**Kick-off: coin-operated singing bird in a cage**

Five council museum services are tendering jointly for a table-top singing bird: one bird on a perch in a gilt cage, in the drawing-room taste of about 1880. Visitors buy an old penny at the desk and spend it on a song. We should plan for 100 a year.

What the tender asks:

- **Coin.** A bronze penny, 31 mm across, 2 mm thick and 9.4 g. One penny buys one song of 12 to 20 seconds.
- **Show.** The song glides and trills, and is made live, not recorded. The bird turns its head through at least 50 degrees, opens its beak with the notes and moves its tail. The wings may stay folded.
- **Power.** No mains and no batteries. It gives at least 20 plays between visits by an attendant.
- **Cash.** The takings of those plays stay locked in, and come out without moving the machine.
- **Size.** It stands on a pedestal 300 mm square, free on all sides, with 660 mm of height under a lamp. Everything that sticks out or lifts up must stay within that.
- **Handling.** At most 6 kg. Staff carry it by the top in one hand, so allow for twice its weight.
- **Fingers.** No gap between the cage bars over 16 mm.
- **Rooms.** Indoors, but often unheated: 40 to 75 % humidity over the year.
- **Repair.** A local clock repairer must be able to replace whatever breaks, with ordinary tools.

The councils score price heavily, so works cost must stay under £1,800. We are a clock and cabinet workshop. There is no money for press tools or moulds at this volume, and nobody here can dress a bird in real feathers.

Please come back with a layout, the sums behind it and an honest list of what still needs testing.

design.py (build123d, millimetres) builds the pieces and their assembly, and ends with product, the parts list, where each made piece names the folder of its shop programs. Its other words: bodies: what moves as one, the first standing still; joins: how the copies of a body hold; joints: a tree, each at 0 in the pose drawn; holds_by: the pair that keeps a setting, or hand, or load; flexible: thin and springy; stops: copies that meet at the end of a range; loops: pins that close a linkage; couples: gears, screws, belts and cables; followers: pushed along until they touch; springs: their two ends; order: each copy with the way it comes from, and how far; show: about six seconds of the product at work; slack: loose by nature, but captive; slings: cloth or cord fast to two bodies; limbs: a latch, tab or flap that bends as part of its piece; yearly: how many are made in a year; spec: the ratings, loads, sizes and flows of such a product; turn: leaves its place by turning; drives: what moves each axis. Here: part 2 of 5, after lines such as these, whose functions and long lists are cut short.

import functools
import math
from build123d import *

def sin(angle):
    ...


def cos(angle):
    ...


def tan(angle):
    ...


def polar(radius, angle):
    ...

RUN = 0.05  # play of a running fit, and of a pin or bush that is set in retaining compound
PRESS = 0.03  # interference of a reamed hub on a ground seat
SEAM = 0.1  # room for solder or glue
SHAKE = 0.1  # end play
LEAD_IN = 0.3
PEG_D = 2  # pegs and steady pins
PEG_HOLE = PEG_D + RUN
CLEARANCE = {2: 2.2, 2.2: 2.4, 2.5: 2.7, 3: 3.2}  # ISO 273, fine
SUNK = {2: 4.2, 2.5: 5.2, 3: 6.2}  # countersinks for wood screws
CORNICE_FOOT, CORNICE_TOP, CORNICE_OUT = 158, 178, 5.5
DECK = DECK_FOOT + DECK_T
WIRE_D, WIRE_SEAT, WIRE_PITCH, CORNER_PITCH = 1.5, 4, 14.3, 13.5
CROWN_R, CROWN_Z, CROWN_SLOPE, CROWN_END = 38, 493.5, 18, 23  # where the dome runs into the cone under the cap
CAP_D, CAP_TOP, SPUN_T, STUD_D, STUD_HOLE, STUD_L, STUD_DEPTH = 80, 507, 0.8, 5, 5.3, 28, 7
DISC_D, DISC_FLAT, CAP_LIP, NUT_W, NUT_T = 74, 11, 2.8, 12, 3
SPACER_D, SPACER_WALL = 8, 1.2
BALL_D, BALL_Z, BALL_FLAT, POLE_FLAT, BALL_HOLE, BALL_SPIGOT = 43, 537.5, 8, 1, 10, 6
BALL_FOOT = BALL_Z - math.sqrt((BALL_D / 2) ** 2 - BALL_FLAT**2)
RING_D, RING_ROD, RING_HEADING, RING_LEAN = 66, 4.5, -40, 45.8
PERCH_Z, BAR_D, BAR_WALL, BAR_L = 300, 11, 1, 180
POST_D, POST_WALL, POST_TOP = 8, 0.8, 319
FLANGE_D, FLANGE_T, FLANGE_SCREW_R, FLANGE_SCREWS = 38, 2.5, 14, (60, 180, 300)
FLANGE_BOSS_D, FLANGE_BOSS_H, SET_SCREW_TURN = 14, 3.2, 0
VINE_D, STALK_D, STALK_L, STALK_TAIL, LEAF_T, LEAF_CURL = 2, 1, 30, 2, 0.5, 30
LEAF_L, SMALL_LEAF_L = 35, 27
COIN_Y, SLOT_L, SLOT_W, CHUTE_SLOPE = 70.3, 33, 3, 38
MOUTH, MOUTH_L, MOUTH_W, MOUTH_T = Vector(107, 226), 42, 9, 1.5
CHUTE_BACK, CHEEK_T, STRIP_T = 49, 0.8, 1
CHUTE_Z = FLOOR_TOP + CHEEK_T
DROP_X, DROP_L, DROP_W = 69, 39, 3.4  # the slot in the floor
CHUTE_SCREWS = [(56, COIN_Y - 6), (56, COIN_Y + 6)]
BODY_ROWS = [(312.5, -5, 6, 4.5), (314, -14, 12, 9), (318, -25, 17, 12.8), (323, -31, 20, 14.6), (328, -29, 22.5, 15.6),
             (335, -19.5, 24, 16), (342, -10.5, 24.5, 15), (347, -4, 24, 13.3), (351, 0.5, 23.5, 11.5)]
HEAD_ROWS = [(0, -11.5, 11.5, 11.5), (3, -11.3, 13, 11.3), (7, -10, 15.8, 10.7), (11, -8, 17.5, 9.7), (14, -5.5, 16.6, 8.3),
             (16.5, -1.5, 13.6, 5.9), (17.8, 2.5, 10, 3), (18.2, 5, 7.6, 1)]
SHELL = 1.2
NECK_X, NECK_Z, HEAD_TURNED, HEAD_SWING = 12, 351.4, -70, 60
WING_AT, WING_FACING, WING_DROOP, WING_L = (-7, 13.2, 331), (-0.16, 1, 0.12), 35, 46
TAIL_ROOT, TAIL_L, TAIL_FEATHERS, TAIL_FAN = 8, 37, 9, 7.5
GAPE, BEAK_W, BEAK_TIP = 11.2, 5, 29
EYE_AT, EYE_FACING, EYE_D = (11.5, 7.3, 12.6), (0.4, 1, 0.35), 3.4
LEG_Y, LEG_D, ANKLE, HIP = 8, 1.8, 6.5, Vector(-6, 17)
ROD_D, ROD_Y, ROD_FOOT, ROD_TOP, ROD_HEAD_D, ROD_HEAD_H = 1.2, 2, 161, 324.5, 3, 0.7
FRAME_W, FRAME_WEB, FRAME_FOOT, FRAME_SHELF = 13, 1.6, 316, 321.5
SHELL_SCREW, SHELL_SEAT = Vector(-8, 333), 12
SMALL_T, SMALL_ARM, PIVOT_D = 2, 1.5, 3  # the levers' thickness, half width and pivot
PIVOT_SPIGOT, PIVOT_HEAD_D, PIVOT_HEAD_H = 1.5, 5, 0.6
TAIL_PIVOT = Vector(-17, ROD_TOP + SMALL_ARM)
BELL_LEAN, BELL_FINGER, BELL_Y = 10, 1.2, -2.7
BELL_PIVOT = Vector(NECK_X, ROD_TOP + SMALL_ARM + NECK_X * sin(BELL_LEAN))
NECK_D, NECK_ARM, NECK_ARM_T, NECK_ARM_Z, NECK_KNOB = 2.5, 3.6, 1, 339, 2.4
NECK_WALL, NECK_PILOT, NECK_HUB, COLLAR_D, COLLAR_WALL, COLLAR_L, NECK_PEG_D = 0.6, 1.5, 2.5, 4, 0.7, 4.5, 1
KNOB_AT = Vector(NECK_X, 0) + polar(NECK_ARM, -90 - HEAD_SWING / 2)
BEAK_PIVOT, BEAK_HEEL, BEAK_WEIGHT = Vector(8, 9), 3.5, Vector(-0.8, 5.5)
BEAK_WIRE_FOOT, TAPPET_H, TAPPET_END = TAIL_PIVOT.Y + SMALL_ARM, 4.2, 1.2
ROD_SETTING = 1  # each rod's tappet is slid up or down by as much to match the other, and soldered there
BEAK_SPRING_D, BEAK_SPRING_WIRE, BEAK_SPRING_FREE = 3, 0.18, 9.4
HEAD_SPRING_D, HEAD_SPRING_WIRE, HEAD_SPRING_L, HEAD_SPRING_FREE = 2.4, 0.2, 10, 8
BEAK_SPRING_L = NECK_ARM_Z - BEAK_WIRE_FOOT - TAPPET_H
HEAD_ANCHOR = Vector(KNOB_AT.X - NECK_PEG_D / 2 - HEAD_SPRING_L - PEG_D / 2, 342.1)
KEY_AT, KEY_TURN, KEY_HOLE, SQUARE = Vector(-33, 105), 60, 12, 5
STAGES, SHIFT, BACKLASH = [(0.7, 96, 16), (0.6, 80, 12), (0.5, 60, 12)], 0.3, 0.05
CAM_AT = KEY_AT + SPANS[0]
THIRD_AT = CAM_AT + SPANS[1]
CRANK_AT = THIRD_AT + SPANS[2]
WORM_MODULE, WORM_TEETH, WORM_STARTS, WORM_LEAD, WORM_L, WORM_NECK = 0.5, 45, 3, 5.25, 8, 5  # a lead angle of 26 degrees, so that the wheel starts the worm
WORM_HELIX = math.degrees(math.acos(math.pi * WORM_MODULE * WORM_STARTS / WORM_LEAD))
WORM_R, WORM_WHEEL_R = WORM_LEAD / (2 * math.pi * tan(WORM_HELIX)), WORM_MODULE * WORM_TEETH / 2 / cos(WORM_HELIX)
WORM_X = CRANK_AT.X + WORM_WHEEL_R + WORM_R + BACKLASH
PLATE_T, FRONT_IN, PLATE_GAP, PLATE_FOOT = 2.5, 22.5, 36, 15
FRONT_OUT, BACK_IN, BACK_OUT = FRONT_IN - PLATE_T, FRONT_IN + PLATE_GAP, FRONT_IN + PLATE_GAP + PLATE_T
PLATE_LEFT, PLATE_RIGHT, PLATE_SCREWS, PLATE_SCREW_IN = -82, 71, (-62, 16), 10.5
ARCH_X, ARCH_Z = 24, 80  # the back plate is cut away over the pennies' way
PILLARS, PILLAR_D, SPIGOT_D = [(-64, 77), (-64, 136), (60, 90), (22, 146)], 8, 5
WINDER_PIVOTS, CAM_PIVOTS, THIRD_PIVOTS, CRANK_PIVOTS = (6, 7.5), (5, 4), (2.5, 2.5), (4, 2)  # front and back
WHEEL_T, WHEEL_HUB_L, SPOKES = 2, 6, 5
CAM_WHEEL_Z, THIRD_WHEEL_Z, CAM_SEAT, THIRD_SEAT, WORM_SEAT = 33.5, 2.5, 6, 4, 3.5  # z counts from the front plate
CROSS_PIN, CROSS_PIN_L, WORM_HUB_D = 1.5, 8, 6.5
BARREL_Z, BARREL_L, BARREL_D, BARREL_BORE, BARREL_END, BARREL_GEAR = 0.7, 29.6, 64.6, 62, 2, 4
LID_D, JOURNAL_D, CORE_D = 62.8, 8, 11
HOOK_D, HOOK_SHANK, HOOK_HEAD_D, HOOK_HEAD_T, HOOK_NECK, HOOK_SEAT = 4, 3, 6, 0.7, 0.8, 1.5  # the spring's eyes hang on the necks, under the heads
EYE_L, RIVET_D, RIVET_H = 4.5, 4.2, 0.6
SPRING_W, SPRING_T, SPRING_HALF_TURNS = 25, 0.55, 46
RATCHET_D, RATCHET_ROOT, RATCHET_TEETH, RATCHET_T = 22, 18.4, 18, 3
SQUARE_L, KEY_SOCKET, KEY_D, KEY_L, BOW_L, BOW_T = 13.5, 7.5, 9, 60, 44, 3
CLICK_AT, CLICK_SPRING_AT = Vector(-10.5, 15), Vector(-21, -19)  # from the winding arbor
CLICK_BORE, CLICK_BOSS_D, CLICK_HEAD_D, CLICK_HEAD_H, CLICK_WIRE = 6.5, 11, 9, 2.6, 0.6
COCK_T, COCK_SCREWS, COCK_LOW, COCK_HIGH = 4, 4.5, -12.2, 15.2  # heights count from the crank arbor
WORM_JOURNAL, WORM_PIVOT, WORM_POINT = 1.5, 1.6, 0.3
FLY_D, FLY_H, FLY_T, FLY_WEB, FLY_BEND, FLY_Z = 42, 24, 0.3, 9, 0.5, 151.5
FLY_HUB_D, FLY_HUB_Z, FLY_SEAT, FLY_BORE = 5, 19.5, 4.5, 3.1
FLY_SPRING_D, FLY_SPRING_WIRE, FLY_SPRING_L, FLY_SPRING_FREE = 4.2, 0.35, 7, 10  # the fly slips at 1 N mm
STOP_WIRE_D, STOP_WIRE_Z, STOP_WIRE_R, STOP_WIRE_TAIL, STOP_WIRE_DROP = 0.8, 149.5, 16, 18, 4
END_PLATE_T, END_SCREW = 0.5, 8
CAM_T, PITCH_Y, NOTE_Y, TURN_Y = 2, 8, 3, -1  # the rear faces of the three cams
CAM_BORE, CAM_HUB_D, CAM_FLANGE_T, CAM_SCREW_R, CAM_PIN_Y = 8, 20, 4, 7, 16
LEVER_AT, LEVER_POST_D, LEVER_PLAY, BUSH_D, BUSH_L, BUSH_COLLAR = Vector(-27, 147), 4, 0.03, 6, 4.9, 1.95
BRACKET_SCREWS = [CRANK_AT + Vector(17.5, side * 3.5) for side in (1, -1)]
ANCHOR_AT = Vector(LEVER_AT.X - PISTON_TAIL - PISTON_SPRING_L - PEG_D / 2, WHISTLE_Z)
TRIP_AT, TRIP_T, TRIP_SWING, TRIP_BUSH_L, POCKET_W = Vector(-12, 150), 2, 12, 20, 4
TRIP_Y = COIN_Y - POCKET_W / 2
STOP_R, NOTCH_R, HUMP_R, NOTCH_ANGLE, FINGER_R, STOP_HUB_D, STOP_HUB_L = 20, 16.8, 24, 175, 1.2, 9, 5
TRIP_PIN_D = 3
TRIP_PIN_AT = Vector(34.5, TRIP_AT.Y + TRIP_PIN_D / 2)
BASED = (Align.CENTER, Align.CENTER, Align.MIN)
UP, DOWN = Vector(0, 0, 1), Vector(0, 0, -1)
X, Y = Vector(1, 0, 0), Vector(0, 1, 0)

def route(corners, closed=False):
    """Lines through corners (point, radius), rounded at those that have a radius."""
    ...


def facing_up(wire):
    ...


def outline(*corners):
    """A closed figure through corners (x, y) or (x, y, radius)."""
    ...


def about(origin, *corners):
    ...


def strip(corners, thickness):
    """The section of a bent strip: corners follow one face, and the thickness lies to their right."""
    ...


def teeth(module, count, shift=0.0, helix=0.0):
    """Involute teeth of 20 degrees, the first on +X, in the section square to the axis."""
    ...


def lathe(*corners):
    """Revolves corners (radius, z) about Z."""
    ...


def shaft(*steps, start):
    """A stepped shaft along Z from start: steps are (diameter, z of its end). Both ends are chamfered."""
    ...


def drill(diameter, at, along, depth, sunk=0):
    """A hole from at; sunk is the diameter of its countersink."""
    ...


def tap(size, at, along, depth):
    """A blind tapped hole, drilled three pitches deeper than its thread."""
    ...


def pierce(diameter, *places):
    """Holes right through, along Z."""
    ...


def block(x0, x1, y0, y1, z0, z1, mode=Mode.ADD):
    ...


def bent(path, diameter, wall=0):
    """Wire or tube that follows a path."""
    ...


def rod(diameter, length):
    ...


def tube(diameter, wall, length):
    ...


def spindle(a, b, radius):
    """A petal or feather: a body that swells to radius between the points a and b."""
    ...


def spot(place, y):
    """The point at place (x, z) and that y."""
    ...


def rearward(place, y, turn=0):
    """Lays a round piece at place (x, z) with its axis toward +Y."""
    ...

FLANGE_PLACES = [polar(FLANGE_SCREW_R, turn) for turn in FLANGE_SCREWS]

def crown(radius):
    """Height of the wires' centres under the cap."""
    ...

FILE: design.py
CAP_GAP, DISC_GAP = 1.2, WIRE_D / 2 / cos(CROWN_SLOPE)  # from the wires' centres to the cap and to the disc
DISC_TOP = crown(DISC_FLAT) - DISC_GAP


def cap_line():
    """The inside of the cap, upside down; its rim is turned down onto the wires."""
    top, rim = CAP_TOP - SPUN_T, CAP_D / 2 - SPUN_T
    edge = top - crown(rim) - CAP_GAP
    return [(STUD_HOLE / 2, 0), (15, 0, 2), (17.5, 2.6, 3), (21, 3.6, 2), (24, top - crown(24) - CAP_GAP, 3), (rim - 0.8, edge - CAP_LIP, 1.6), (rim, edge)]


def disc_line():
    return [(STUD_HOLE / 2, 0), (DISC_FLAT - SPUN_T * tan(CROWN_SLOPE / 2), 0, 4), (DISC_D / 2, (DISC_D / 2 - DISC_FLAT + SPUN_T * tan(CROWN_SLOPE / 2)) * tan(CROWN_SLOPE))]


def make_cap():
    with BuildPart() as piece:
        revolve(Plane.XZ * strip(cap_line(), SPUN_T), Axis.Z)
    return piece.part


def make_under_disc():
    with BuildPart() as piece:
        revolve(Plane.XZ * strip(disc_line(), SPUN_T), Axis.Z)
    return piece.part


def make_cap_spacer():  # the stud's nut clamps the cap and the disc against it
    return tube(SPACER_D, SPACER_WALL, CAP_TOP - SPUN_T - DISC_TOP)


def make_stud_nut():
    with BuildPart() as piece:
        with BuildSketch():
            RectangleRounded(NUT_W, NUT_W, 1)
        extrude(amount=NUT_T)
        pierce(STUD_D, (0, 0))
    return piece.part


STEM_H, SPIGOT_H = BALL_FOOT - CAP_TOP, 3


def make_stem():
    with BuildPart() as piece:
        lathe((0, 0), (14.5, 0), (14.5, 1, 0.5), (10.5, 2.2, 1.6), (10.2, 3.2), (6.5, 4.6, 2), (6.5, 8, 2), (9, STEM_H - 0.8), (9, STEM_H),
              ((BALL_SPIGOT - SEAM) / 2, STEM_H), ((BALL_SPIGOT - SEAM) / 2, STEM_H + SPIGOT_H), (0, STEM_H + SPIGOT_H))
        tap(STUD_D, (0, 0, 0), UP, STUD_DEPTH + 1)
    return piece.part


def half_ball(flat):
    """A spun bowl below z = 0, with a notch on each side for the ring."""
    radius, low = BALL_D / 2, math.sqrt((BALL_D / 2) ** 2 - flat**2)
    with BuildSketch(Plane.XZ, mode=Mode.PRIVATE) as outside:
        Circle(radius)
        add(outline((0, 0), (BALL_D, 0), (BALL_D, -low), (0, -low)), mode=Mode.INTERSECT)
    with BuildSketch(Plane.XZ, mode=Mode.PRIVATE) as inside:
        Circle(radius - SPUN_T)
        add(outline((0, 0), (BALL_D, 0), (BALL_D, SPUN_T - low), (0, SPUN_T - low)), mode=Mode.INTERSECT)
    revolve(outside.sketch - inside.sketch, Axis.Z)
    drill(BALL_HOLE, (0, -BALL_D, 0), Y, 2 * BALL_D)


def make_lower_ball():
    with BuildPart() as piece:
        half_ball(BALL_FLAT)
        pierce(BALL_SPIGOT, (0, 0))
    return piece.part


def make_upper_ball():
    with BuildPart() as piece:
        half_ball(POLE_FLAT)
    return piece.part


def ring_path():
    return Wire([Edge.make_three_point_arc(*[polar(RING_D / 2, angle) for angle in angles]) for angles in ((-179.8, -90, 0), (0, 90, 179.8))])


def make_ring():
    return bent(ring_path(), RING_ROD)


# Coin chute: drawn about the middle of its mouth

CHUTE_UP, CHUTE_ALONG = polar(1, 90 + CHUTE_SLOPE), polar(1, 180 + CHUTE_SLOPE)
CHUTE_LIP, CHUTE_BROW = CHUTE_UP * -(SLOT_L / 2 + STRIP_T), CHUTE_UP * (SLOT_L / 2 + STRIP_T)
CHUTE_HEEL = Vector(CHUTE_BACK, CHUTE_Z) - MOUTH
CHUTE_TOE = CHUTE_LIP + CHUTE_ALONG * ((CHUTE_LIP.Y - CHUTE_HEEL.Y) / sin(CHUTE_SLOPE))
CHUTE_KNEE = CHUTE_BROW + CHUTE_ALONG * ((CHUTE_BROW.X - CHUTE_HEEL.X) / cos(CHUTE_SLOPE))
CHUTE_BEND = 3


def make_chute_cheek():
    with BuildPart() as piece:
        extrude(outline(CHUTE_LIP, CHUTE_BROW, (CHUTE_KNEE, CHUTE_BEND), CHUTE_HEEL, CHUTE_TOE), CHEEK_T)
    return piece.part


def roof_line():
    return [CHUTE_HEEL, (CHUTE_KNEE, CHUTE_BEND), CHUTE_BROW]


def make_chute_roof():
    with BuildPart() as piece:
        extrude(strip(roof_line(), STRIP_T), SLOT_W)
    return piece.part


def make_chute_ramp():
    with BuildPart() as piece:
        block(0, (CHUTE_TOE - CHUTE_LIP).length, 0, SLOT_W, 0, STRIP_T)
    return piece.part


def make_chute_foot():
    with BuildPart() as piece:
        extrude(outline((-26, -9, 1), (23.5, -9, 1), (23.5, 3, 1), (17.5, 9, 1), (-26, 9, 1)), CHEEK_T)
        with BuildSketch():
            Rectangle(DROP_L - 1, SLOT_W)
        extrude(amount=CHEEK_T, mode=Mode.SUBTRACT)
        pierce(CLEARANCE[2.2], *[(x - DROP_X, y - COIN_Y) for x, y in CHUTE_SCREWS])
    return piece.part


def make_coin_mouth():
    with BuildPart() as piece:
        with BuildSketch():
            SlotOverall(MOUTH_L, MOUTH_W)
            SlotOverall(SLOT_L, SLOT_W, mode=Mode.SUBTRACT)
        extrude(amount=MOUTH_T)
    return piece.part


# Perch and foliage

SET_SCREW_AT = polar(POST_D / 2, SET_SCREW_TURN) + UP * (FLANGE_T + FLANGE_BOSS_H / 2)


def make_perch_flange():
    """The post slides in it. With the case shut, the bird is raised or lowered over its rods until the beak just closes, and the set screw is tightened."""
    boss = FLANGE_BOSS_D / 2
    with BuildPart() as piece:
        lathe((0, 0), (FLANGE_D / 2, 0), (FLANGE_D / 2, FLANGE_T, 1), (boss, FLANGE_T, 0.6), (boss, FLANGE_T + FLANGE_BOSS_H, 0.6), (0, FLANGE_T + FLANGE_BOSS_H))
        pierce(POST_D + SEAM, (0, 0))
        drill(2, polar(boss, SET_SCREW_TURN) + UP * SET_SCREW_AT.Z, -polar(1, SET_SCREW_TURN), boss)
        for place in FLANGE_PLACES:
            drill(CLEARANCE[2.5], place + UP * FLANGE_T, DOWN, FLANGE_T, sunk=SUNK[2.5])
    return piece.part


def make_perch_post():
    return tube(POST_D, POST_WALL, POST_TOP - CORNICE_TOP)


def make_perch_bar():
    with BuildPart() as piece:
        with BuildSketch(Plane.XZ):
            Circle(BAR_D / 2)
            Circle(BAR_D / 2 - BAR_WALL, mode=Mode.SUBTRACT)
        extrude(amount=BAR_L / 2, both=True)
        pierce(POST_D + SEAM, (0, 0))
    return piece.part


def make_rod_guide():
    with BuildPart() as piece:
        shaft((POST_D, 0), (POST_D - 2 * POST_WALL - SEAM, 4), start=-2)
        pierce(ROD_D + SEAM, (0, ROD_Y), (0, -ROD_Y))
    return piece.part


def wire_line(*corners):
    return route([(Vector(*c[:3]), c[3] if len(c) > 3 else 0) for c in corners])


def vine_path():
    """Hooked round the bar at both ends, and hanging in front of it. It is drawn about the middle of the bar."""
    wrap, left, right = (BAR_D + VINE_D) / 2, -38, 32
    return wire_line((3, left, -wrap), (-wrap, left, -wrap, wrap), (-wrap, left, wrap, wrap), (13, left, wrap, 4), (19, -30, -4, 6), (20, -8, -8, 8), (22, 5, 6, 8),
                     (13, right, wrap, 4), (-wrap, right, wrap, wrap), (-wrap, right, -wrap, wrap), (3, right, -wrap))


def branch_path():
    """Hooked round the post, and reaching out under the bird."""
    wrap, drop = (POST_D + VINE_D) / 2, -21
    return wire_line((3, wrap, drop), (-wrap, wrap, drop, wrap), (-wrap, -wrap, drop, wrap), (20, -wrap, drop, 8), (38, -wrap, drop - 9))


def make_vine():
    return bent(vine_path(), VINE_D)


def make_vine_branch():
    return bent(branch_path(), VINE_D)


def make_stalk():
    return rod(STALK_D, STALK_L)


LEAF_EDGE = [(0, 4), (-8, 16), (-5, 22), (-7, 32), (3, 35), (6, 44), (14, 41), (22, 44), (26, 33), (33, 30), (36, 42), (45, 41), (55, 45), (57, 36), (68, 36), (65, 25),
             (62, 18), (74, 20), (77, 13), (86, 13), (88, 6)]  # one side of a vine leaf, in hundredths of its length
LEAF_VEINS = [((4, 0), (88, 0)), ((8, 0), (10, 34)), ((14, 0), (56, 33)), ((46, 0), (72, 13))]


def leaf_edge(length):
    side = [Vector(x, y) * (length / 100) for x, y in LEAF_EDGE]
    return [*side, Vector(length, 0), *[Vector(p.X, -p.Y) for p in side[::-1]]]


def leaf_veins(length):
    lines = [(Vector(*a) * (length / 100), Vector(*b) * (length / 100)) for a, b in LEAF_VEINS]
    return lines + [(a, Vector(b.X, -b.Y)) for a, b in lines[1:]]


def leaf(length):
    """A velvet leaf along X, curled back about its midrib, whose underside lies on z = 0."""
    with BuildPart() as piece:
        with BuildSketch(Plane.YZ), Locations((0, -LEAF_CURL)):
            Circle(LEAF_CURL + LEAF_T)
            Circle(LEAF_CURL, mode=Mode.SUBTRACT)
        extrude(amount=2 * length, both=True)
        extrude(outline(*leaf_edge(length)), LEAF_CURL / 2, both=True, mode=Mode.INTERSECT)
        with BuildSketch(mode=Mode.PRIVATE) as veins:
            for a, b in leaf_veins(length):
                with Locations((a + b) / 2):
                    Rectangle((b - a).length, 0.4, rotation=X.get_signed_angle(b - a, UP))
        with BuildPart(mode=Mode.SUBTRACT):
            extrude(veins.sketch, LEAF_CURL / 2, both=True)
            with Locations((0, 0, -LEAF_CURL)):
                Cylinder(LEAF_CURL + LEAF_T - 0.2, 4 * length, rotation=(0, 90, 0), mode=Mode.SUBTRACT)
    return piece.part


def make_leaf():
    return leaf(LEAF_L)


def make_small_leaf():
    return leaf(SMALL_LEAF_L)


VINES = (vine_path(), branch_path())


def sprig(vine, along, side, heading, rise, roll=0):
    """Where a stalk crosses the vine (0) or its branch (1), along mm from its start: X runs out along the stalk."""
    way, at = polar(cos(rise), heading) + UP * sin(rise), along / VINES[vine].length
    across = way.cross(VINES[vine] % at).normalized() * (side * (VINE_D + STALK_D) / 2)
    return Pos(0, 0, PERCH_Z) * Plane(VINES[vine] @ at + across, x_dir=way, z_dir=X - way * way.X).location * Rot(roll, 0, 0)


# Leaves: where the stalk crosses the vine, the bare length of stalk, and the side from which stalk and leaf are put on
LEAVES = [((0, 33, 1, -74, -30, 10), 5, (0, -1, 1)), ((0, 89, 1, 81, -45, 0), 5, (0, 2, 1)), ((1, 50, 1, -68, -41, -15), 8, (0, -1, 0)),
          ((0, 34, -1, 156, -65, 175), 16, (-1, 1, -2)), ((0, 75, -1, 96, -27, 0), 15, (-1, 1, -2))]
SMALL_LEAVES = [((0, 25, 1, -125, 41, -20), 8, (-1, 0, 0)), ((0, 13, 1, -83, 20, 125), 13, (-1, 0, 0)), ((0, 86, -1, -87, -16, 15), 5, (1, 0, 0)),
                ((0, 96, 1, 119, 32, 30), 18, (-1, 1, 1)), ((0, 71, 1, -73, -49, -5), 8, (0, -1, 0)), ((1, 55, -1, 73, -20, -55), 5, (0, 0, 1)), ((0, 139, 1, 97, -55, 180), 5, (-1, 0, 0))]
# Berry sprays: where the stalk crosses the vine, its length, the berries' size, and their places beside it
DARK_SPRAY = ((0, 39, 1, -19, -59), 29, 9.5, [(21, -7, 9), (27, 1, 15), (29, -6, 3), (35, 2, 3), (33, -5, -12), (36, 5, -11)])
AMBER_SPRAY = ((1, 57, 1, 104, -52), 32, 9.5, [(17, 9, -1), (20, -1, 2), (32, 5, -3), (28, -5, -5), (39, 0, 8), (10, -3, 0)])
RED_SPRAY = ((0, 125, 1, 52, -25), 19, 7.5, [(15, 2, 5), (12, -8, 5), (26, 1, 0), (25, -6, -4), (7, 4, 1), (20, -4, 4), (16, 4, -1)])
WHITE_SPRAY = ((0, 115, -1, 128, 34), 11, 8.5, [(7, 0, 9), (18, 0, 0)])


def spray(hanging, length, size, berries):
    """Glass berries on short wires from a common stalk along X, which is wound once round the vine."""
    vine, at = VINES[hanging[0]], hanging[1] / VINES[hanging[0]].length
    with BuildPart() as piece:
        with Locations(sprig(*hanging).inverse() * Pos(0, 0, PERCH_Z) * Plane(vine @ at, z_dir=vine % at).location):
            Torus(VINE_D / 2 + 0.42, 0.4)
        with Locations((-STALK_TAIL, 0, 0)):
            Cylinder(STALK_D / 2, length + STALK_TAIL, rotation=(0, 90, 0), align=BASED)
        for k, place in enumerate(berries):
            foot = Vector(min(place[0] - 5, length - 1 - k / 4), 0, 0)
            with Locations(Plane(foot, z_dir=Vector(*place) - foot)):
                reach = (Vector(*place) - foot).length
                Cylinder(0.3, reach, align=BASED)
                with Locations((0, 0, reach)):
                    Sphere(size / 2)
                    Cylinder(0.7, size / 2 + 0.7, align=BASED)
    return piece.part



def section_at(rows, z):
    a, b = next((a, b) for a, b in zip(rows, rows[1:]) if z <= b[0])
    return [u + (v - u) * (z - a[0]) / (b[0] - a[0]) for u, v in zip(a, b)]


def skin(rows, inset=0.0):
    """A loft through level ellipses; with inset, the room that leaves a wall of that thickness."""
    wires = []
    for k, (z, back, front, half) in enumerate(rows):
        below, above = rows[max(k - 1, 0)], rows[min(k + 1, len(rows) - 1)]
        rear, fore, flank = [inset * math.hypot(1, (above[i] - below[i]) / (above[0] - below[0])) for i in (1, 2, 3)]
        back, front, half = back + rear, front - fore, half - flank
        points = [Vector((back + front) / 2 + (front - back) / 2 * cos(a), half * sin(a), z) for a in range(-90, 270, 20)]
        wires.append(Wire([Edge.make_spline(points, periodic=True, parameters=list(range(len(points) + 1)))]))
    return Solid.make_loft(wires)


def on_skin(rows, z, angle, sunk):
    """The point of a skin at that height and angle from the front, sunk into it."""
    _, back, front, wide = section_at(rows, z)
    return Vector((back + front) / 2 + ((front - back) / 2 - sunk) * cos(angle), (wide - sunk) * sin(angle), z)


def feather(rows, top, bottom, angle, half):
    """One feather between two heights. Its root is buried, and its tip lies over the next row."""
    return spindle(on_skin(rows, top, angle, half * 0.6), on_skin(rows, bottom, angle, half * 0.05), half)


def wing_plane(side):
    normal = Vector(WING_FACING[0], side * WING_FACING[1], WING_FACING[2]).normalized()
    way = Vector(-cos(WING_DROOP), 0, -sin(WING_DROOP))
    return Plane((WING_AT[0], side * WING_AT[1], WING_AT[2]), x_dir=way - normal * way.dot(normal), z_dir=normal)


# Rows of feathers: the heights of root and tip, and the angles from the front
BODY_FEATHERS = [(349, 341.5, (8, 25, 42, 59, 76, 93, 110, 127, 144, 161)), (344.5, 336, (16, 33, 50, 67, 119, 136, 153, 171)), (339.5, 331, (7, 23, 39, 55, 146, 162)),
                 (334.5, 326, (15, 31, 47, 63)), (329.5, 321.5, (7, 23, 39, 55, 71)), (324.5, 317.5, (15, 31, 47, 63, 79)), (319.5, 314.3, (9, 31, 53, 75, 122, 144, 166))]
HEAD_FEATHERS = [(10.5, 4.5, range(58, 180, 22)), (14, 8.5, range(91, 180, 22)), (17, 12.5, range(105, 180, 30))]
RUFF, RUFF_R, RUFF_DROP = range(27, 180, 14), 13.2, 1.2  # the head's lowest row hangs over the neck's joint
TAIL_COVERTS = [((-21, 1.9, 333.2), (-35, 1.5, 330.4)), ((-21, 5.2, 332), (-33, 4.8, 330.2))]  # over the tail's slot


@functools.cache
def make_left_shell():
    """The +Y half of the body, about the middle of the perch's post and at its true height."""
    flank = wing_plane(1)
    with BuildPart() as piece:
        add(skin(BODY_ROWS))
        add([feather(BODY_ROWS, top, bottom, angle, 1.8) for top, bottom, angles in BODY_FEATHERS for angle in angles])
        add([spindle(root, tip, 1.7) for root, tip in TAIL_COVERTS])
        split(bisect_by=flank, keep=Keep.BOTTOM)
        with BuildPart(mode=Mode.SUBTRACT):
            add(skin([*BODY_ROWS[1:], (NECK_Z + 1, 1.5, 23, 10.8)], SHELL))
            split(bisect_by=flank.offset(-SHELL), keep=Keep.BOTTOM)
            with Locations(rearward(SHELL_SCREW, FRAME_W / 2)):  # boss
                Cylinder(3, 12, align=BASED, mode=Mode.SUBTRACT)
        block(-40, 40, -30, 0, PERCH_Z, NECK_Z + 5, Mode.SUBTRACT)
        block(-40, -24, 0, 6, TAIL_PIVOT.Y - 4.8, TAIL_PIVOT.Y + 3, Mode.SUBTRACT)
        drill(POST_D + 0.2, (0, 0, PERCH_Z), UP, FRAME_FOOT - PERCH_Z)
        drill(4.6, spot(SHELL_SCREW, SHELL_SEAT), Y, 5)  # under the wing
        drill(CLEARANCE[2], spot(SHELL_SCREW, SHELL_SEAT), -Y, 8, sunk=4.6)
        drill(LEG_D + 0.2, (0, LEG_Y, PERCH_Z + ANKLE), Vector(HIP.X, 0, HIP.Y - ANKLE), 13)
    return piece.part


def make_right_shell():
    with BuildPart() as piece:
        add(make_left_shell())
        mirror(about=Plane.XZ, mode=Mode.REPLACE)
    return piece.part


def make_wing():
    """A folded wing on its flat back, shoulder toward -X."""
    half = WING_L / 2
    with BuildPart() as piece:
        for x, wide, high in [(-half + 1, 1.5, 0.8), (-half + 3, 4.8, 2.2), (-half + 8, 7.3, 3.4), (-6, 8, 3.6), (6, 6, 2.6), (16, 3, 1.6), (half - 1, 1, 0.8)]:
            with BuildSketch(Plane.YZ.offset(x)):
                Ellipse(wide, high, rotation=0)
        loft()
        quills = [((-7, 0, 2.5), (half + 1, 0, 0.6), 1.7), *[((-8, s * 3.2, 2.2), (half - 4, s * 1.9, 0.7), 1.6) for s in (1, -1)], *[((-9, s * 6.2, 1.2), (half - 10, s * 4, 0.6), 1.5) for s in (1, -1)]]
        coverts = [((-17, y, 3.3 - abs(y) ** 2 / 18), (-3, y * 0.9, 3.7 - abs(y) ** 2 / 18), 1.3) for y in (-5, -1.7, 1.7, 5)]
        coverts += [((-21.5, y * 0.6, 1.3), (-11, y, 3.7 - abs(y) ** 2 / 18), 1.3) for y in (-6, -3.2, 0, 3.2, 6)]
        for feathers in (quills, coverts):
            add([spindle(*one) for one in feathers])
        split(bisect_by=Plane.XY.offset(0.2))
    return piece.part


def make_tail():
    """A fan of feathers, about the tail lever's pivot."""
    with BuildPart() as piece:
        with BuildSketch(Plane.YZ.offset(-TAIL_ROOT)):
            RectangleRounded(8, 5, 1.5)
        with BuildSketch(Plane.YZ.offset(-TAIL_ROOT - 18)):
            RectangleRounded(13, 3, 1.2)
        with BuildSketch(Plane.YZ.offset(-TAIL_ROOT - 28)):
            RectangleRounded(19, 1.5, 0.6)
        loft(ruled=True)
        for k in range(-(TAIL_FEATHERS // 2), TAIL_FEATHERS // 2 + 1):
            length, place = TAIL_L - abs(k) * 1.2, Pos(-TAIL_ROOT - 1, 0, 0.1 - 0.3 * abs(k)) * Rot(0, 0, 180 + k * TAIL_FAN)
            extrude(place * outline((4, -1.4), (length, -3.2, 2.6), (length, 3.2, 2.6), (4, 1.4)), 0.85)
            extrude(place * Pos(0, 0, 0.5) * outline((12, -0.35), (length - 2, -0.2), (length - 2, 0.2), (12, 0.35)), 0.6)  # its shaft
        block(-TAIL_ROOT - 6, -TAIL_ROOT, -0.05, SMALL_T + 0.05, -SMALL_ARM - 0.05, SMALL_ARM + 0.05, Mode.SUBTRACT)
    return piece.part


def eye_plane(side):
    return Plane((EYE_AT[0], side * EYE_AT[1], EYE_AT[2]), z_dir=(EYE_FACING[0], side * EYE_FACING[1], EYE_FACING[2]))


def make_head():
    """Open below, with a bridge that sits on the neck post."""
    mouth = BEAK_W / 2 + 0.3
    with BuildPart() as piece:
        add(skin(HEAD_ROWS))
        add([feather(HEAD_ROWS, top, bottom, side * angle, 1.5) for top, bottom, angles in HEAD_FEATHERS for angle in angles for side in (1, -1)])
        add([spindle(on_skin(HEAD_ROWS, 6.5, side * angle, 1.4), polar(RUFF_R, side * angle) + DOWN * RUFF_DROP, 1.35) for angle in RUFF for side in (1, -1)])
        with BuildPart(mode=Mode.SUBTRACT):
            add(skin([(-1, -11.5, 11.2, 11.5), *HEAD_ROWS[1:-2]], SHELL))
            block(-2.8, 2.8, -15, 15, -2, NECK_HUB, Mode.SUBTRACT)
            for side in (1, -1):
                drill(3.6, spot(BEAK_PIVOT, side * (BEAK_W / 2 + 0.15)), Y * side, 10)
        block(BEAK_PIVOT.X + 2.5, 25, -mouth, mouth, 2.5, GAPE + 3.6, Mode.SUBTRACT)
        drill(NECK_D + SEAM, (0, 0, 0), UP, NECK_HUB)
        drill(1, spot(BEAK_PIVOT, -15), Y, 30)
        for side in (1, -1):
            drill(EYE_D + SEAM, eye_plane(side).offset(2).origin, -eye_plane(side).z_dir, 3.6)
    return piece.part


def mandible(half, height):
    """A half cone on the gape, from the face to the tip; a negative height hangs down."""
    root, faces = 17, []
    for x, share in [(root, 1), (root + 5, 0.75), (BEAK_TIP - 2, 0.38), (BEAK_TIP, 0.2)]:
        a, b = Vector(x, -half * share, GAPE + math.copysign(0.1, height)), Vector(x, half * share, GAPE + math.copysign(0.1, height))
        faces.append(Face(Wire([Edge.make_spline([a, (a + b) / 2 + UP * (height * share), b], [UP * height, DOWN * height]), Edge.make_line(b, a)])))
    loft(faces)


def make_upper_beak():
    with BuildPart() as piece:
        mandible(BEAK_W / 2 + 0.15, 3.3)
        extrude(Plane.XZ * outline((14.5, GAPE + 0.1), (17.2, GAPE + 0.1), (17.2, GAPE + 3.5, 1), (14.5, GAPE + 3.5)), BEAK_W / 2 + 0.25, both=True)
    return piece.part


def make_lower_beak():
    """With the dark throat that swings into the head, and a weighted heel that shuts it."""
    with BuildPart() as piece:
        mandible(BEAK_W / 2 - 0.1, -2.8)
        extrude(Plane.XZ * outline((17.2, GAPE - 0.1), (17.2, GAPE - 3), (14.5, 7), (12.4, 4), (10, 6.5), (5, 6.5), (4.2, BEAK_HEEL), (-3.2, BEAK_HEEL, 1), (-3.2, 6.5, 1), (4, GAPE - 0.1)), BEAK_W / 2, both=True)
        drill(1.2, spot(BEAK_PIVOT, -BEAK_W), Y, 2 * BEAK_W)
        drill(PEG_D + SEAM, spot(BEAK_WEIGHT, -BEAK_W), Y, 2 * BEAK_W)
    return piece.part


def make_eye():
    with BuildPart() as piece:
        lathe((0, -1.2), (EYE_D / 2, -1.2), (EYE_D / 2, 1.2, 1.4), (0, 1.2))
    return piece.part


def make_leg():
    """Three toes forward and one back, about the axis of the perch's bar."""
    toe = 0.65
    with BuildPart() as piece:
        with Locations(Plane((0, 0, ANKLE), z_dir=(HIP.X, 0, HIP.Y - ANKLE))):
            Cylinder(LEG_D / 2, 11.5, align=BASED)
        add(spindle((0, -3.2, ANKLE), (0, 3.2, ANKLE), 1.2))
        for y, start, reach in [(-2.1, 0, 80), (0, -60, 155), (2.1, 0, 80)]:
            with BuildSketch(Plane.YZ.rotated((0, start, 0))), Locations((y, BAR_D / 2 + toe - 0.15)):
                Circle(toe)
            revolve(axis=Axis.Y, revolution_arc=reach)
        drill(BAR_D + 0.04, (0, -5, 0), Y, 10)
    return piece.part


# The bird's works

NECK_LUG_Z = NECK_ARM_Z + NECK_ARM_T + COLLAR_L + SHAKE
TAIL_BOSS_H, BELL_BOSS_H = (FRAME_W - SHAKE) / 2, (FRAME_W - SHAKE) / 2 + BELL_Y - SMALL_T

def make_bird_frame():
    """Drawn flat about the top of the post: the web at the bottom, and on it the base, three bosses and the neck's bearing."""
    top = Vector(0, POST_TOP)
    with BuildPart() as piece:
        extrude(about(top, (-5.5, FRAME_FOOT), (5.5, FRAME_FOOT), (5.5, FRAME_SHELF, 2), (15.5, 325.5, 2), (15.5, NECK_Z - SHAKE), (8.5, NECK_Z - SHAKE), (8.5, 327, 2), (-2, 326, 2),
                      (-3.5, 335, 3), (2.2, 342.4, 2.2), (-1.5, 345.8, 2.2), (-10.8, 336, 2.5), (-13, 329.5, 2), (-20, 329, 2.5), (-20, 323, 2.5), (-5.5, FRAME_SHELF, 2)), FRAME_WEB)
        block(-5.5, 5.5, FRAME_FOOT - POST_TOP, FRAME_SHELF - POST_TOP - 1.5, 0, FRAME_W)
        block(8.5, 15.5, NECK_LUG_Z - POST_TOP, NECK_Z - SHAKE - POST_TOP, 0, FRAME_W / 2 + 3.5)
        for place, height in ((TAIL_PIVOT, TAIL_BOSS_H), (BELL_PIVOT, BELL_BOSS_H)):
            with Locations(place - top):
                Cylinder(PIVOT_HEAD_D / 2, height, align=BASED)
        with Locations(SHELL_SCREW - top):
            Cylinder(2.3, FRAME_W, align=BASED)
        drill(PIVOT_D, TAIL_PIVOT - top, UP, TAIL_BOSS_H, sunk=PIVOT_D + 2 * LEAD_IN)
        drill(PIVOT_SPIGOT, BELL_PIVOT - top + UP * BELL_BOSS_H, DOWN, BELL_BOSS_H, sunk=PIVOT_SPIGOT + 2 * LEAD_IN)
        pierce(2, SHELL_SCREW - top)
        pierce(PEG_HOLE, HEAD_ANCHOR - top)
        drill(POST_D + SEAM, (0, FRAME_FOOT - POST_TOP, FRAME_W / 2), Y, POST_TOP - FRAME_FOOT)
        for side in (1, -1):
            drill(ROD_D + SEAM, (0, 0, FRAME_W / 2 + side * ROD_Y), Y, FRAME_SHELF - POST_TOP)
        drill(NECK_D + RUN, (NECK_X, NECK_Z - POST_TOP, FRAME_W / 2), -Y, NECK_Z - NECK_LUG_Z)
        mirror(about=Plane.YZ, mode=Mode.REPLACE)  # it is milled from the bird's left side
    return piece.part


def make_tail_lever():
    reach = NECK_X - TAIL_PIVOT.X
    with BuildPart() as piece:
        with BuildSketch():
            add(outline((-TAIL_ROOT - 5.9, -SMALL_ARM), (reach + SMALL_ARM, -SMALL_ARM, 1.4), (reach + SMALL_ARM, SMALL_ARM, 1.4), (-TAIL_ROOT - 5.9, SMALL_ARM)))
            Circle(2.6)
        extrude(amount=SMALL_T)
        drill(PIVOT_SPIGOT, (0, 0, SMALL_T), DOWN, SMALL_T, sunk=PIVOT_SPIGOT + 2 * LEAD_IN)
    return piece.part


def make_bell_crank():
    """A knob for the rod, and a finger that pushes the neck arm."""
    finger = (Vector(KNOB_AT.X - NECK_KNOB / 2 - BELL_FINGER - 0.02, NECK_ARM_Z + 0.1) - BELL_PIVOT).rotate(Axis.Z, -BELL_LEAN)
    with BuildPart() as piece:
        with BuildSketch():
            add(outline((0, -1), (1.4, 0), finger + X * 0.8, finger - X * 0.8, (-1.8, 1, 1.5), (-NECK_X, 1), (-NECK_X, -1)))
            Circle(2.6)
            with Locations((-NECK_X, 0)):
                Circle(SMALL_ARM)
            with Locations(finger):
                Circle(BELL_FINGER)
        extrude(amount=SMALL_T)
        pierce(PIVOT_D, (0, 0))
    return piece.part


def shoulder_pin(spigot, bearing):
    """About its shoulder, which squares it and sets the end play of a bearing of that length."""
    journal = bearing + SHAKE
    with BuildPart() as piece:
        shaft((PIVOT_SPIGOT - RUN, 0), (PIVOT_D - LEVER_PLAY, journal), (PIVOT_HEAD_D, journal + PIVOT_HEAD_H), start=-spigot)
    return piece.part


def make_pivot_pin():
    """The bell crank turns on it, between the frame's boss and the wide head."""
    return shoulder_pin(BELL_BOSS_H, SMALL_T)


def make_tail_arbor():
    """It carries the tail lever and turns in the frame's long boss, so that the lever stays under the beak's wire and clear of the head's rod."""
    return shoulder_pin(SMALL_T, TAIL_BOSS_H)


def make_neck_post():
    return tube(NECK_D, NECK_WALL, NECK_Z + NECK_HUB - NECK_ARM_Z + NECK_PILOT)


def make_neck_arm():
    with BuildPart() as piece:
        with BuildSketch():
            Circle(2.3)
            Rectangle(NECK_ARM, 1, align=(Align.MIN, Align.CENTER))
            with Locations((NECK_ARM, 0)):
                Circle(NECK_KNOB / 2)
        extrude(amount=NECK_ARM_T)
        pierce(NECK_D + RUN, (0, 0))
        pierce(NECK_PEG_D + SEAM, (NECK_ARM, 0))
    return piece.part


def make_neck_peg():
    with BuildPart() as piece:
        shaft((NECK_PEG_D, 4.4), (HEAD_SPRING_D, 5), start=0)
    return piece.part


def make_neck_collar():
    return tube(COLLAR_D, COLLAR_WALL, COLLAR_L)


ROD_L = ROD_TOP - ROD_FOOT - TAPPET_END - ROD_SETTING


def make_bird_rod():
    with BuildPart() as piece:
        Cylinder(ROD_D / 2, ROD_L, align=BASED)
        Cylinder(ROD_HEAD_D / 2, ROD_HEAD_H, align=BASED)
    return piece.part


BEAK_WIRE_L = NECK_Z + BEAK_HEEL - BEAK_WIRE_FOOT - TAPPET_END


def make_beak_wire():
    return rod(ROD_D, BEAK_WIRE_L)


def make_tappet():
    """The foot of the beak's wire and of each rod."""
    with BuildPart() as piece:
        Cylinder(BEAK_SPRING_D / 2, TAPPET_H, align=BASED)
        drill(ROD_D + SEAM, (0, 0, TAPPET_END), UP, TAPPET_H)
    return piece.part


def make_head_spring():
    return tube(HEAD_SPRING_D, HEAD_SPRING_WIRE, HEAD_SPRING_L)


def make_beak_spring():
    return tube(BEAK_SPRING_D, BEAK_SPRING_WIRE, BEAK_SPRING_L)


# Movement frame

ARBORS = [(KEY_AT, WINDER_PIVOTS), (CAM_AT, CAM_PIVOTS), (THIRD_AT, THIRD_PIVOTS), (CRANK_AT, CRANK_PIVOTS)]
COCK_PLACES = [Vector(WORM_X + side * COCK_SCREWS, CRANK_AT.Y + height + COCK_T / 2) for height in (COCK_LOW, COCK_HIGH) for side in (1, -1)]
FRONT_EDGE = [(PLATE_RIGHT, 143.5, 4), (36, 143.5, 6), (28, 154, 6), (-60, 154, 20), (PLATE_LEFT, 130, 20)]
BACK_EDGE = [(ARCH_X, ARCH_Z, 5), (PLATE_RIGHT, ARCH_Z, 5), (PLATE_RIGHT, 110, 10), (54, 129, 8), (40, 129, 6), (40, 158, 6), (-56, 158, 20), (PLATE_LEFT, 130, 20)]


def plate(edge, pivot, side):
    """A plate drawn flat, y being the height above the deck, with its foot bent to one side."""
    def low(place):
        return Vector(*tuple(place)[:2]) - Vector(0, DECK)

    foot_end = edge[0][0]
    extrude(outline((PLATE_LEFT, 2 * PLATE_T), (foot_end, 2 * PLATE_T), *[(x, z - DECK, r) for x, z, r in edge]), PLATE_T)
    back = PLATE_T * (side < 0)
    foot = [(2 * PLATE_T + 1, back), (0, back, 2 * PLATE_T), (0, back + side * PLATE_FOOT)]
    extrude(Plane.YZ.offset(PLATE_LEFT) * strip(foot[::side], PLATE_T), foot_end - PLATE_LEFT, dir=X)
    pierce(SPIGOT_D, *map(low, PILLARS))
    for place, pivots in ARBORS:
        pierce(pivots[pivot], low(place))
    for x in PLATE_SCREWS:
        drill(2.5, (x, 0, back + side * PLATE_SCREW_IN), Y, PLATE_T)
    return low


def make_front_plate():
    with BuildPart() as piece:
        low = plate(FRONT_EDGE, 0, -1)
        pierce(CLEARANCE[2.5], low(LEVER_AT))
        pierce(3, low(ANCHOR_AT))
        pierce(CLEARANCE[2], *map(low, COCK_PLACES))
        pierce(2.5, *map(low, BRACKET_SCREWS))
    return piece.part


def make_back_plate():
    with BuildPart() as piece:
        low = plate(BACK_EDGE, 1, 1)
        pierce(CLEARANCE[2.5], low(TRIP_AT))
        pierce(TRIP_PIN_D + SEAM, low(TRIP_PIN_AT))
        pierce(SPIGOT_D, low(KEY_AT + CLICK_AT))
        pierce(2, low(KEY_AT + CLICK_SPRING_AT))
    return piece.part


def make_pillar():
    with BuildPart() as piece:
        spigot = PLATE_T - 0.2
        shaft((SPIGOT_D - RUN, 0), (PILLAR_D, PLATE_GAP), (SPIGOT_D - RUN, PLATE_GAP + spigot), start=-spigot)
        tap(3, (0, 0, -spigot), UP, 5.5)
        tap(3, (0, 0, PLATE_GAP + spigot), DOWN, 5.5)
    return piece.part


# Spring barrel and winding work

HOOK_Z = BARREL_L / 2


def make_barrel():
    with BuildPart() as piece:
        extrude(teeth(*STAGES[0][:2], -SHIFT), BARREL_GEAR)
        Cylinder(BARREL_D / 2, BARREL_L, align=BASED)
        drill(BARREL_BORE, (0, 0, BARREL_END), UP, BARREL_L)
        drill(LID_D, (0, 0, BARREL_L), DOWN, BARREL_END)
        pierce(JOURNAL_D, (0, 0))
        drill(HOOK_SHANK + RUN, (0, BARREL_D / 2, HOOK_Z), -Y, 3)
    return piece.part


def make_barrel_lid():
    with BuildPart() as piece:
        shaft((LID_D + 3 * PRESS, BARREL_END), start=0)
        pierce(JOURNAL_D, (0, 0))
        pierce(4, (0, BARREL_BORE / 2 - 5))  # to lever it off
    return piece.part


def keyhole(radius, angle, way):
    """Cuts an eye in the coil at that radius. The hook's head passes through its wide end, which lies that way round from the hook."""
    turn = way * math.degrees(EYE_L / radius)
    for diameter, at in [(HOOK_D + 2 * SEAM, angle), (HOOK_D + 2 * SEAM, angle + turn / 2), (HOOK_HEAD_D + 4 * SEAM, angle + turn)]:
        inside = math.sqrt((radius - SPRING_T) ** 2 - (diameter / 2) ** 2)
        drill(diameter, polar(inside, at), polar(1, at), radius + SPRING_T - inside)


def make_mainspring():
    """Half wound: an end round the arbor, half turns that clear the hooks' heads and grow, and an end in the drum."""
    first, last = CORE_D / 2 + SPRING_T / 2 + 0.02, BARREL_BORE / 2 - SPRING_T / 2 - 0.02
    inner, outer, start, end = first + 2.8, last - 2, -150, 104
    radii = [first, first + 2, *[inner + (outer - inner) * k / (SPRING_HALF_TURNS - 3) for k in range(SPRING_HALF_TURNS - 2)], last]
    edges, ends = [], []
    for offset in (-SPRING_T / 2, SPRING_T / 2):
        edges.append(Edge.make_three_point_arc(*[polar(first + offset, a) for a in (start, start / 2, 0)]))
        for k, (a, b) in enumerate(zip(radii, radii[1:])):
            side = (-1) ** k
            edges.append(Edge.make_three_point_arc((side * (a + offset), 0), (side * (a - b) / 2, side * ((a + b) / 2 + offset)), (-side * (b + offset), 0)))
        edges.append(Edge.make_three_point_arc(*[polar(last + offset, a) for a in (0, end / 2, end)]))
        ends.append((polar(first + offset, start), polar(last + offset, end)))
    with BuildPart() as piece:
        extrude(facing_up(Wire(edges + [Edge.make_line(*pair) for pair in zip(*ends)])), SPRING_W / 2, both=True)
        keyhole(first, -90, 1)
        keyhole(last, 90, -1)
    return piece.part


BARREL_HOOK_R = math.sqrt((BARREL_BORE / 2) ** 2 - (HOOK_D / 2) ** 2)  # where its shoulder seats in the drum
BARREL_HOOK_GRIP = BARREL_D / 2 - BARREL_HOOK_R


def hook(neck, shank, length):
    """A stud with a flat head, about the shoulder under its neck."""
    with BuildPart() as piece:
        shaft((shank, 0), (HOOK_D, neck), (HOOK_HEAD_D, neck + HOOK_HEAD_T), start=-length)
    return piece.part


def make_arbor_hook():
    return hook(HOOK_SEAT + HOOK_NECK, HOOK_SHANK + PRESS, CORE_D - HOOK_SEAT - 1.5)


def barrel_hook_blank():
    return hook(HOOK_NECK, HOOK_SHANK, BARREL_HOOK_GRIP + RIVET_H * (RIVET_D / HOOK_SHANK) ** 2)


def make_barrel_hook():
    """It goes in from inside the empty drum, and is riveted over outside."""
    with BuildPart() as piece:
        add(barrel_hook_blank())
        split(bisect_by=Plane.XY.offset(-BARREL_HOOK_GRIP))
        with Locations((0, 0, -BARREL_HOOK_GRIP - RIVET_H)):
            Cylinder(RIVET_D / 2, RIVET_H, align=BASED)
    return piece.part


SQUARE_Z = PLATE_GAP + PLATE_T + SHAKE
RATCHET_PIN_Z = SQUARE_Z + RATCHET_T + SHAKE + CROSS_PIN / 2


def make_winding_arbor():
    inner, outer = BARREL_Z + BARREL_END + SHAKE, BARREL_Z + BARREL_L - BARREL_END - SHAKE
    with BuildPart() as piece:
        shaft((WINDER_PIVOTS[0] - RUN, SHAKE), (JOURNAL_D - RUN, inner), (CORE_D, outer), (JOURNAL_D - RUN, PLATE_GAP - SHAKE), (WINDER_PIVOTS[1] - RUN, SQUARE_Z), start=-PLATE_T)
        block(-SQUARE / 2, SQUARE / 2, -SQUARE / 2, SQUARE / 2, SQUARE_Z, SQUARE_Z + SQUARE_L)  # clock key size 11
        drill(HOOK_SHANK, (0, -CORE_D / 2, BARREL_Z + HOOK_Z), Y, CORE_D)
        drill(HOOK_D + SEAM, (0, -CORE_D / 2, BARREL_Z + HOOK_Z), Y, HOOK_SEAT)
        drill(CROSS_PIN, (0, -SQUARE, RATCHET_PIN_Z), Y, 2 * SQUARE)
    return piece.part


def make_ratchet():
    step = 360 / RATCHET_TEETH
    with BuildPart() as piece:
        extrude(outline(*[polar(d / 2, k * step + lag) for k in range(RATCHET_TEETH) for d, lag in ((RATCHET_ROOT, 0), (RATCHET_D, 0), (RATCHET_D, 2))]), RATCHET_T)
        block(*[side * (SQUARE + RUN) / 2 for side in (-1, 1, -1, 1)], 0, RATCHET_T, Mode.SUBTRACT)
    return piece.part


CLICK_TIP = Vector(-RATCHET_ROOT / 2 - 0.2, 0.05) - CLICK_AT
CLICK_BACK = CLICK_TIP + Vector(-4.6, 4)


def make_click():
    with BuildPart() as piece:
        with BuildSketch():
            add(outline(CLICK_TIP, (CLICK_TIP + Vector(-2.2, 5.5), 4), (3, -1), (-3, -1), (CLICK_BACK + Vector(0, 3), 4), (CLICK_BACK - Vector(0, 3), 1), CLICK_TIP - Vector(2.6, 0)))
            Circle(CLICK_BOSS_D / 2)
        extrude(amount=RATCHET_T)
        pierce(CLICK_BORE, (0, 0))
    return piece.part


CLICK_TOUCH = CLICK_AT + CLICK_BACK - CLICK_SPRING_AT - Vector(CLICK_WIRE / 2, 0)


def click_spring_path():
    """An eye for the screw, and a leg that leans on the click's back."""
    eye = 1.4
    return wire_line((eye, 0.4, 0), (eye, -eye, 0, eye), (-eye, -eye, 0, eye), (-eye, 4, 0, 4), (CLICK_TOUCH.X, CLICK_TOUCH.Y, 0, 0.9), (CLICK_TOUCH.X - 0.4, CLICK_TOUCH.Y + 2, 0))


def make_click_spring():
    return bent(click_spring_path(), CLICK_WIRE)


def make_click_stud():
    """Its spigot carries the spring's load into the back plate; a screw from inside only holds it home."""
    spigot, neck = PLATE_T - 0.2, RATCHET_T + SHAKE
    with BuildPart() as piece:
        shaft((SPIGOT_D - RUN, 0), (CLICK_BORE - 3 * RUN, neck), (CLICK_HEAD_D, neck + CLICK_HEAD_H), start=-spigot)
        tap(3, (0, 0, -spigot), UP, 5.1)
    return piece.part


KEY_Y = FRONT_IN + SQUARE_Z + SQUARE_L - KEY_SOCKET
BOW_SLOT = 6


def make_key_pipe():
    with BuildPart() as piece:
        shaft((KEY_D, KEY_L - 14), (KEY_HOLE - 1, KEY_L), start=0)
        block(*[side * (SQUARE + SEAM) / 2 for side in (-1, 1, -1, 1)], 0, KEY_SOCKET, Mode.SUBTRACT)
        drill(SQUARE + SEAM, (0, 0, 0), UP, KEY_SOCKET + 3)
        block(-KEY_D, KEY_D, -(BOW_T + SEAM) / 2, (BOW_T + SEAM) / 2, KEY_L - BOW_SLOT, KEY_L, Mode.SUBTRACT)
    return piece.part


def make_key_bow():
    half = BOW_L / 2
    with BuildPart() as piece:
        extrude(outline((-6, 0), (6, 0), (10, 5, 4), (half, 5, 7), (half, 23, 8), (0, 19, 10), (-half, 23, 8), (-half, 5, 7), (-10, 5, 4)), BOW_T)
        pierce(8, (half - 8.5, 13.5), (8.5 - half, 13.5))
    return piece.part


# Train and governor

CAM_END, STOP_END, CRANK_END = PITCH_Y - 1 - FRONT_IN, TRIP_Y + 0.5 - FRONT_IN, -12
STOP_PIN_Z, CRANK_PIN_Z = STOP_END - CAM_T - STOP_HUB_L / 2, -8
PINION_L = 6


def pinion(stage, start):
    module, _, leaves = STAGES[stage]
    extrude(Plane.XY.offset(start) * teeth(module, leaves, SHIFT), PINION_L)


def make_cam_arbor():
    with BuildPart() as piece:
        shaft((CAM_PIVOTS[0] - RUN, SHAKE), (CAM_SEAT + 1, CAM_WHEEL_Z - WHEEL_HUB_L), (CAM_SEAT + PRESS, PLATE_GAP - SHAKE), (CAM_PIVOTS[1] - RUN, STOP_END), start=CAM_END)
        pinion(0, SHAKE)
        for z in (CAM_PIN_Y - FRONT_IN, STOP_PIN_Z):
            drill(CROSS_PIN, (0, -5, z), Y, 10)
    return piece.part


def make_third_arbor():
    with BuildPart() as piece:
        shaft((THIRD_PIVOTS[0] - RUN, SHAKE), (THIRD_SEAT + PRESS, THIRD_WHEEL_Z + WHEEL_HUB_L), (THIRD_SEAT + 1, PLATE_GAP - SHAKE), (THIRD_PIVOTS[1] - RUN, PLATE_GAP + PLATE_T), start=-PLATE_T)
        pinion(1, PLATE_GAP - SHAKE - PINION_L)
    return piece.part


WORM_WHEEL_Z = PLATE_GAP / 2 - WHEEL_T / 2


def make_crank_arbor():
    with BuildPart() as piece:
        shaft((CRANK_PIVOTS[0] - RUN, SHAKE), (WORM_SEAT + 1, WORM_WHEEL_Z), (WORM_SEAT + PRESS, WORM_WHEEL_Z + WHEEL_HUB_L), (WORM_SEAT - 0.1, PLATE_GAP - SHAKE),
              (CRANK_PIVOTS[1] - RUN, PLATE_GAP + PLATE_T), start=CRANK_END)
        pinion(2, SHAKE)
        drill(CROSS_PIN, (0, -5, CRANK_PIN_Z), Y, 10)
    return piece.part


def crossings(inner, outer, spoke, count=SPOKES):
    """The windows between a wheel's spokes; a spoke lies on +X."""
    with BuildSketch(mode=Mode.PRIVATE) as windows:
        Circle(outer)
        Circle(inner, mode=Mode.SUBTRACT)
        with PolarLocations(outer / 2, count):
            Rectangle(outer + 2, spoke, mode=Mode.SUBTRACT)
        fillet(windows.vertices(), 1.6)
    extrude(windows.sketch, WHEEL_T, mode=Mode.SUBTRACT)


def wheel(stage, seat, spoke):
    module, count, _ = STAGES[stage]
    with BuildPart() as piece:
        extrude(teeth(module, count, -SHIFT), WHEEL_T)
        Cylinder(seat / 2 + 2, WHEEL_HUB_L, align=BASED)
        pierce(seat, (0, 0))
        crossings(seat / 2 + 3, module * (count / 2 - 5.5), spoke)
    return piece.part


def make_cam_wheel():
    return wheel(1, CAM_SEAT, 3)


def make_third_wheel():
    return wheel(2, THIRD_SEAT, 2)


def make_worm_wheel():
    twist = math.degrees(WHEEL_T * tan(WORM_HELIX) / WORM_WHEEL_R)
    with BuildPart() as piece:
        add(Solid.extrude_linear_with_rotation(Rot(0, 0, -twist / 2) * teeth(WORM_MODULE, WORM_TEETH, helix=WORM_HELIX), (0, 0, 0), UP * WHEEL_T, twist))
        Cylinder(WORM_HUB_D / 2, WHEEL_HUB_L, align=BASED)
        pierce(WORM_SEAT, (0, 0))
    return piece.part


WORM_TIP, WORM_ROOT, WORM_GAP = WORM_R + WORM_MODULE, WORM_R - 1.25 * WORM_MODULE, 0.4  # the gap is the groove's width at its root
WORM_FLANK = round(math.degrees(math.atan(tan(20) / cos(WORM_HELIX))))


def worm_blank():
    """Its foot is pointed, and stands on the end plate."""
    pivot, neck, top = WORM_JOURNAL / 2, WORM_ROOT - 0.05, FLY_HUB_Z + FLY_SEAT
    steps = [(pivot, COCK_LOW + COCK_T + 2 * SHAKE), (neck, -WORM_L / 2), (WORM_TIP, WORM_L / 2), (neck, WORM_L / 2 + WORM_NECK), (WORM_TIP, COCK_HIGH - 2 * SHAKE), (pivot, top - 0.2)]
    starts = [COCK_LOW + pivot - WORM_POINT / 2, *[end for _, end in steps]]
    with BuildPart() as blank:
        lathe((0, COCK_LOW), (WORM_POINT / 2, COCK_LOW), *[(radius, z) for (radius, end), start in zip(steps, starts) for z in (start, end)], (pivot - 0.2, top), (0, top))
    return blank.part


def make_worm():
    """Three starts, right-handed, about its mesh with the wheel."""
    flare = (WORM_TIP + 0.1 - WORM_ROOT) * tan(WORM_FLANK)
    with BuildPart() as piece:
        add(worm_blank())
        section = Plane.XZ * outline((WORM_ROOT, -WORM_GAP / 2), (WORM_TIP + 0.1, -WORM_GAP / 2 - flare), (WORM_TIP + 0.1, WORM_GAP / 2 + flare), (WORM_ROOT, WORM_GAP / 2))
        turn = Solid.sweep(section, Wire([Edge.make_helix(WORM_LEAD, WORM_LEAD, WORM_R)]), is_frenet=True)
        for start in range(WORM_STARTS):
            for k in (-1, 0):
                add(Pos(0, 0, k * WORM_LEAD) * Rot(0, 0, start * 360 / WORM_STARTS) * turn, mode=Mode.SUBTRACT)
    return piece.part


COCK_REACH = PLATE_GAP / 2


def make_worm_cock():
    """About the worm's axis; its foot lies on the front plate."""
    with BuildPart() as piece:
        extrude(outline((-7, -COCK_REACH), (7, -COCK_REACH), (7, 7 - COCK_REACH, 1), (2.5, 7 - COCK_REACH, 2), (2.5, 2.5, 2.4), (-2.5, 2.5, 2.4), (-2.5, 7 - COCK_REACH, 2), (-7, 7 - COCK_REACH, 1)), COCK_T)
        pierce(WORM_PIVOT, (0, 0))
        pierce(2, (0, -END_SCREW))
        for side in (1, -1):
            tap(2, (side * COCK_SCREWS, -COCK_REACH, COCK_T / 2), Y, 4.5)
    return piece.part


def make_end_plate():
    with BuildPart() as piece:
        with BuildSketch(), Locations((0, -END_SCREW / 2)):
            SlotCenterToCenter(END_SCREW, 5, rotation=90)
        extrude(amount=END_PLATE_T)
        pierce(CLEARANCE[2], (0, -END_SCREW))
    return piece.part


CLIP_T, CLIP_GROOVE, FLY_CLIP_GROOVE = 0.6, 3.2, 2.3  # DIN 6799
FLY_HUB_FOOT = CRANK_AT.Y + FLY_HUB_Z
FLY_CLIP_Z = FLY_Z + FLY_T + FLY_SPRING_L


def make_fly_hub():
    """It carries the stop wire, and above that a spigot on which a spring presses the fly against the shoulder."""
    groove, spigot = FLY_CLIP_Z - FLY_HUB_FOOT - RUN, FLY_BORE - 2 * RUN
    with BuildPart() as piece:
        shaft((FLY_HUB_D, FLY_Z - FLY_HUB_FOOT), (spigot, groove), (FLY_CLIP_GROOVE, groove + CLIP_T + RUN), (spigot, groove + 2), start=0)
        drill(WORM_JOURNAL + RUN, (0, 0, 0), UP, FLY_SEAT + 0.5)
        drill(STOP_WIRE_D + RUN, (0, -FLY_HUB_D / 2, STOP_WIRE_Z - FLY_HUB_FOOT), Y, FLY_HUB_D)
    return piece.part


def make_fly():
    """Two vanes, folded up from opposite edges of a web. When the train is stopped it slips on, and spares the prong."""
    half, outside = FLY_WEB / 2, FLY_BEND + FLY_T
    with BuildPart() as piece:
        vane = Plane.XZ * strip([(0, FLY_T), (half - FLY_T, FLY_T, FLY_BEND), (half - FLY_T, FLY_H)], FLY_T)
        for turn in (0, 180):
            extrude(Rot(0, 0, turn) * vane, FLY_D / 2, dir=Y.rotate(Axis.Z, turn))
        block(outside - half, half - outside, -FLY_D / 2, FLY_D / 2, 0, FLY_T)
        pierce(FLY_BORE, (0, 0))
    return piece.part


def make_fly_spring():
    return tube(FLY_SPRING_D, FLY_SPRING_WIRE, FLY_SPRING_L)


def stop_wire_path():
    """Through the hub; its end is turned down to meet the prong, and it springs as it does."""
    return wire_line((0, -STOP_WIRE_TAIL, 0), (0, STOP_WIRE_R, 0, 1.5), (0, STOP_WIRE_R, -STOP_WIRE_DROP))


def make_stop_wire():
    return bent(stop_wire_path(), STOP_WIRE_D)


# Cams and levers

CAM_SCREWS = [(CAM_SCREW_R, 0), (-CAM_SCREW_R, 0)]
HUB_Y = FRONT_OUT - 0.5
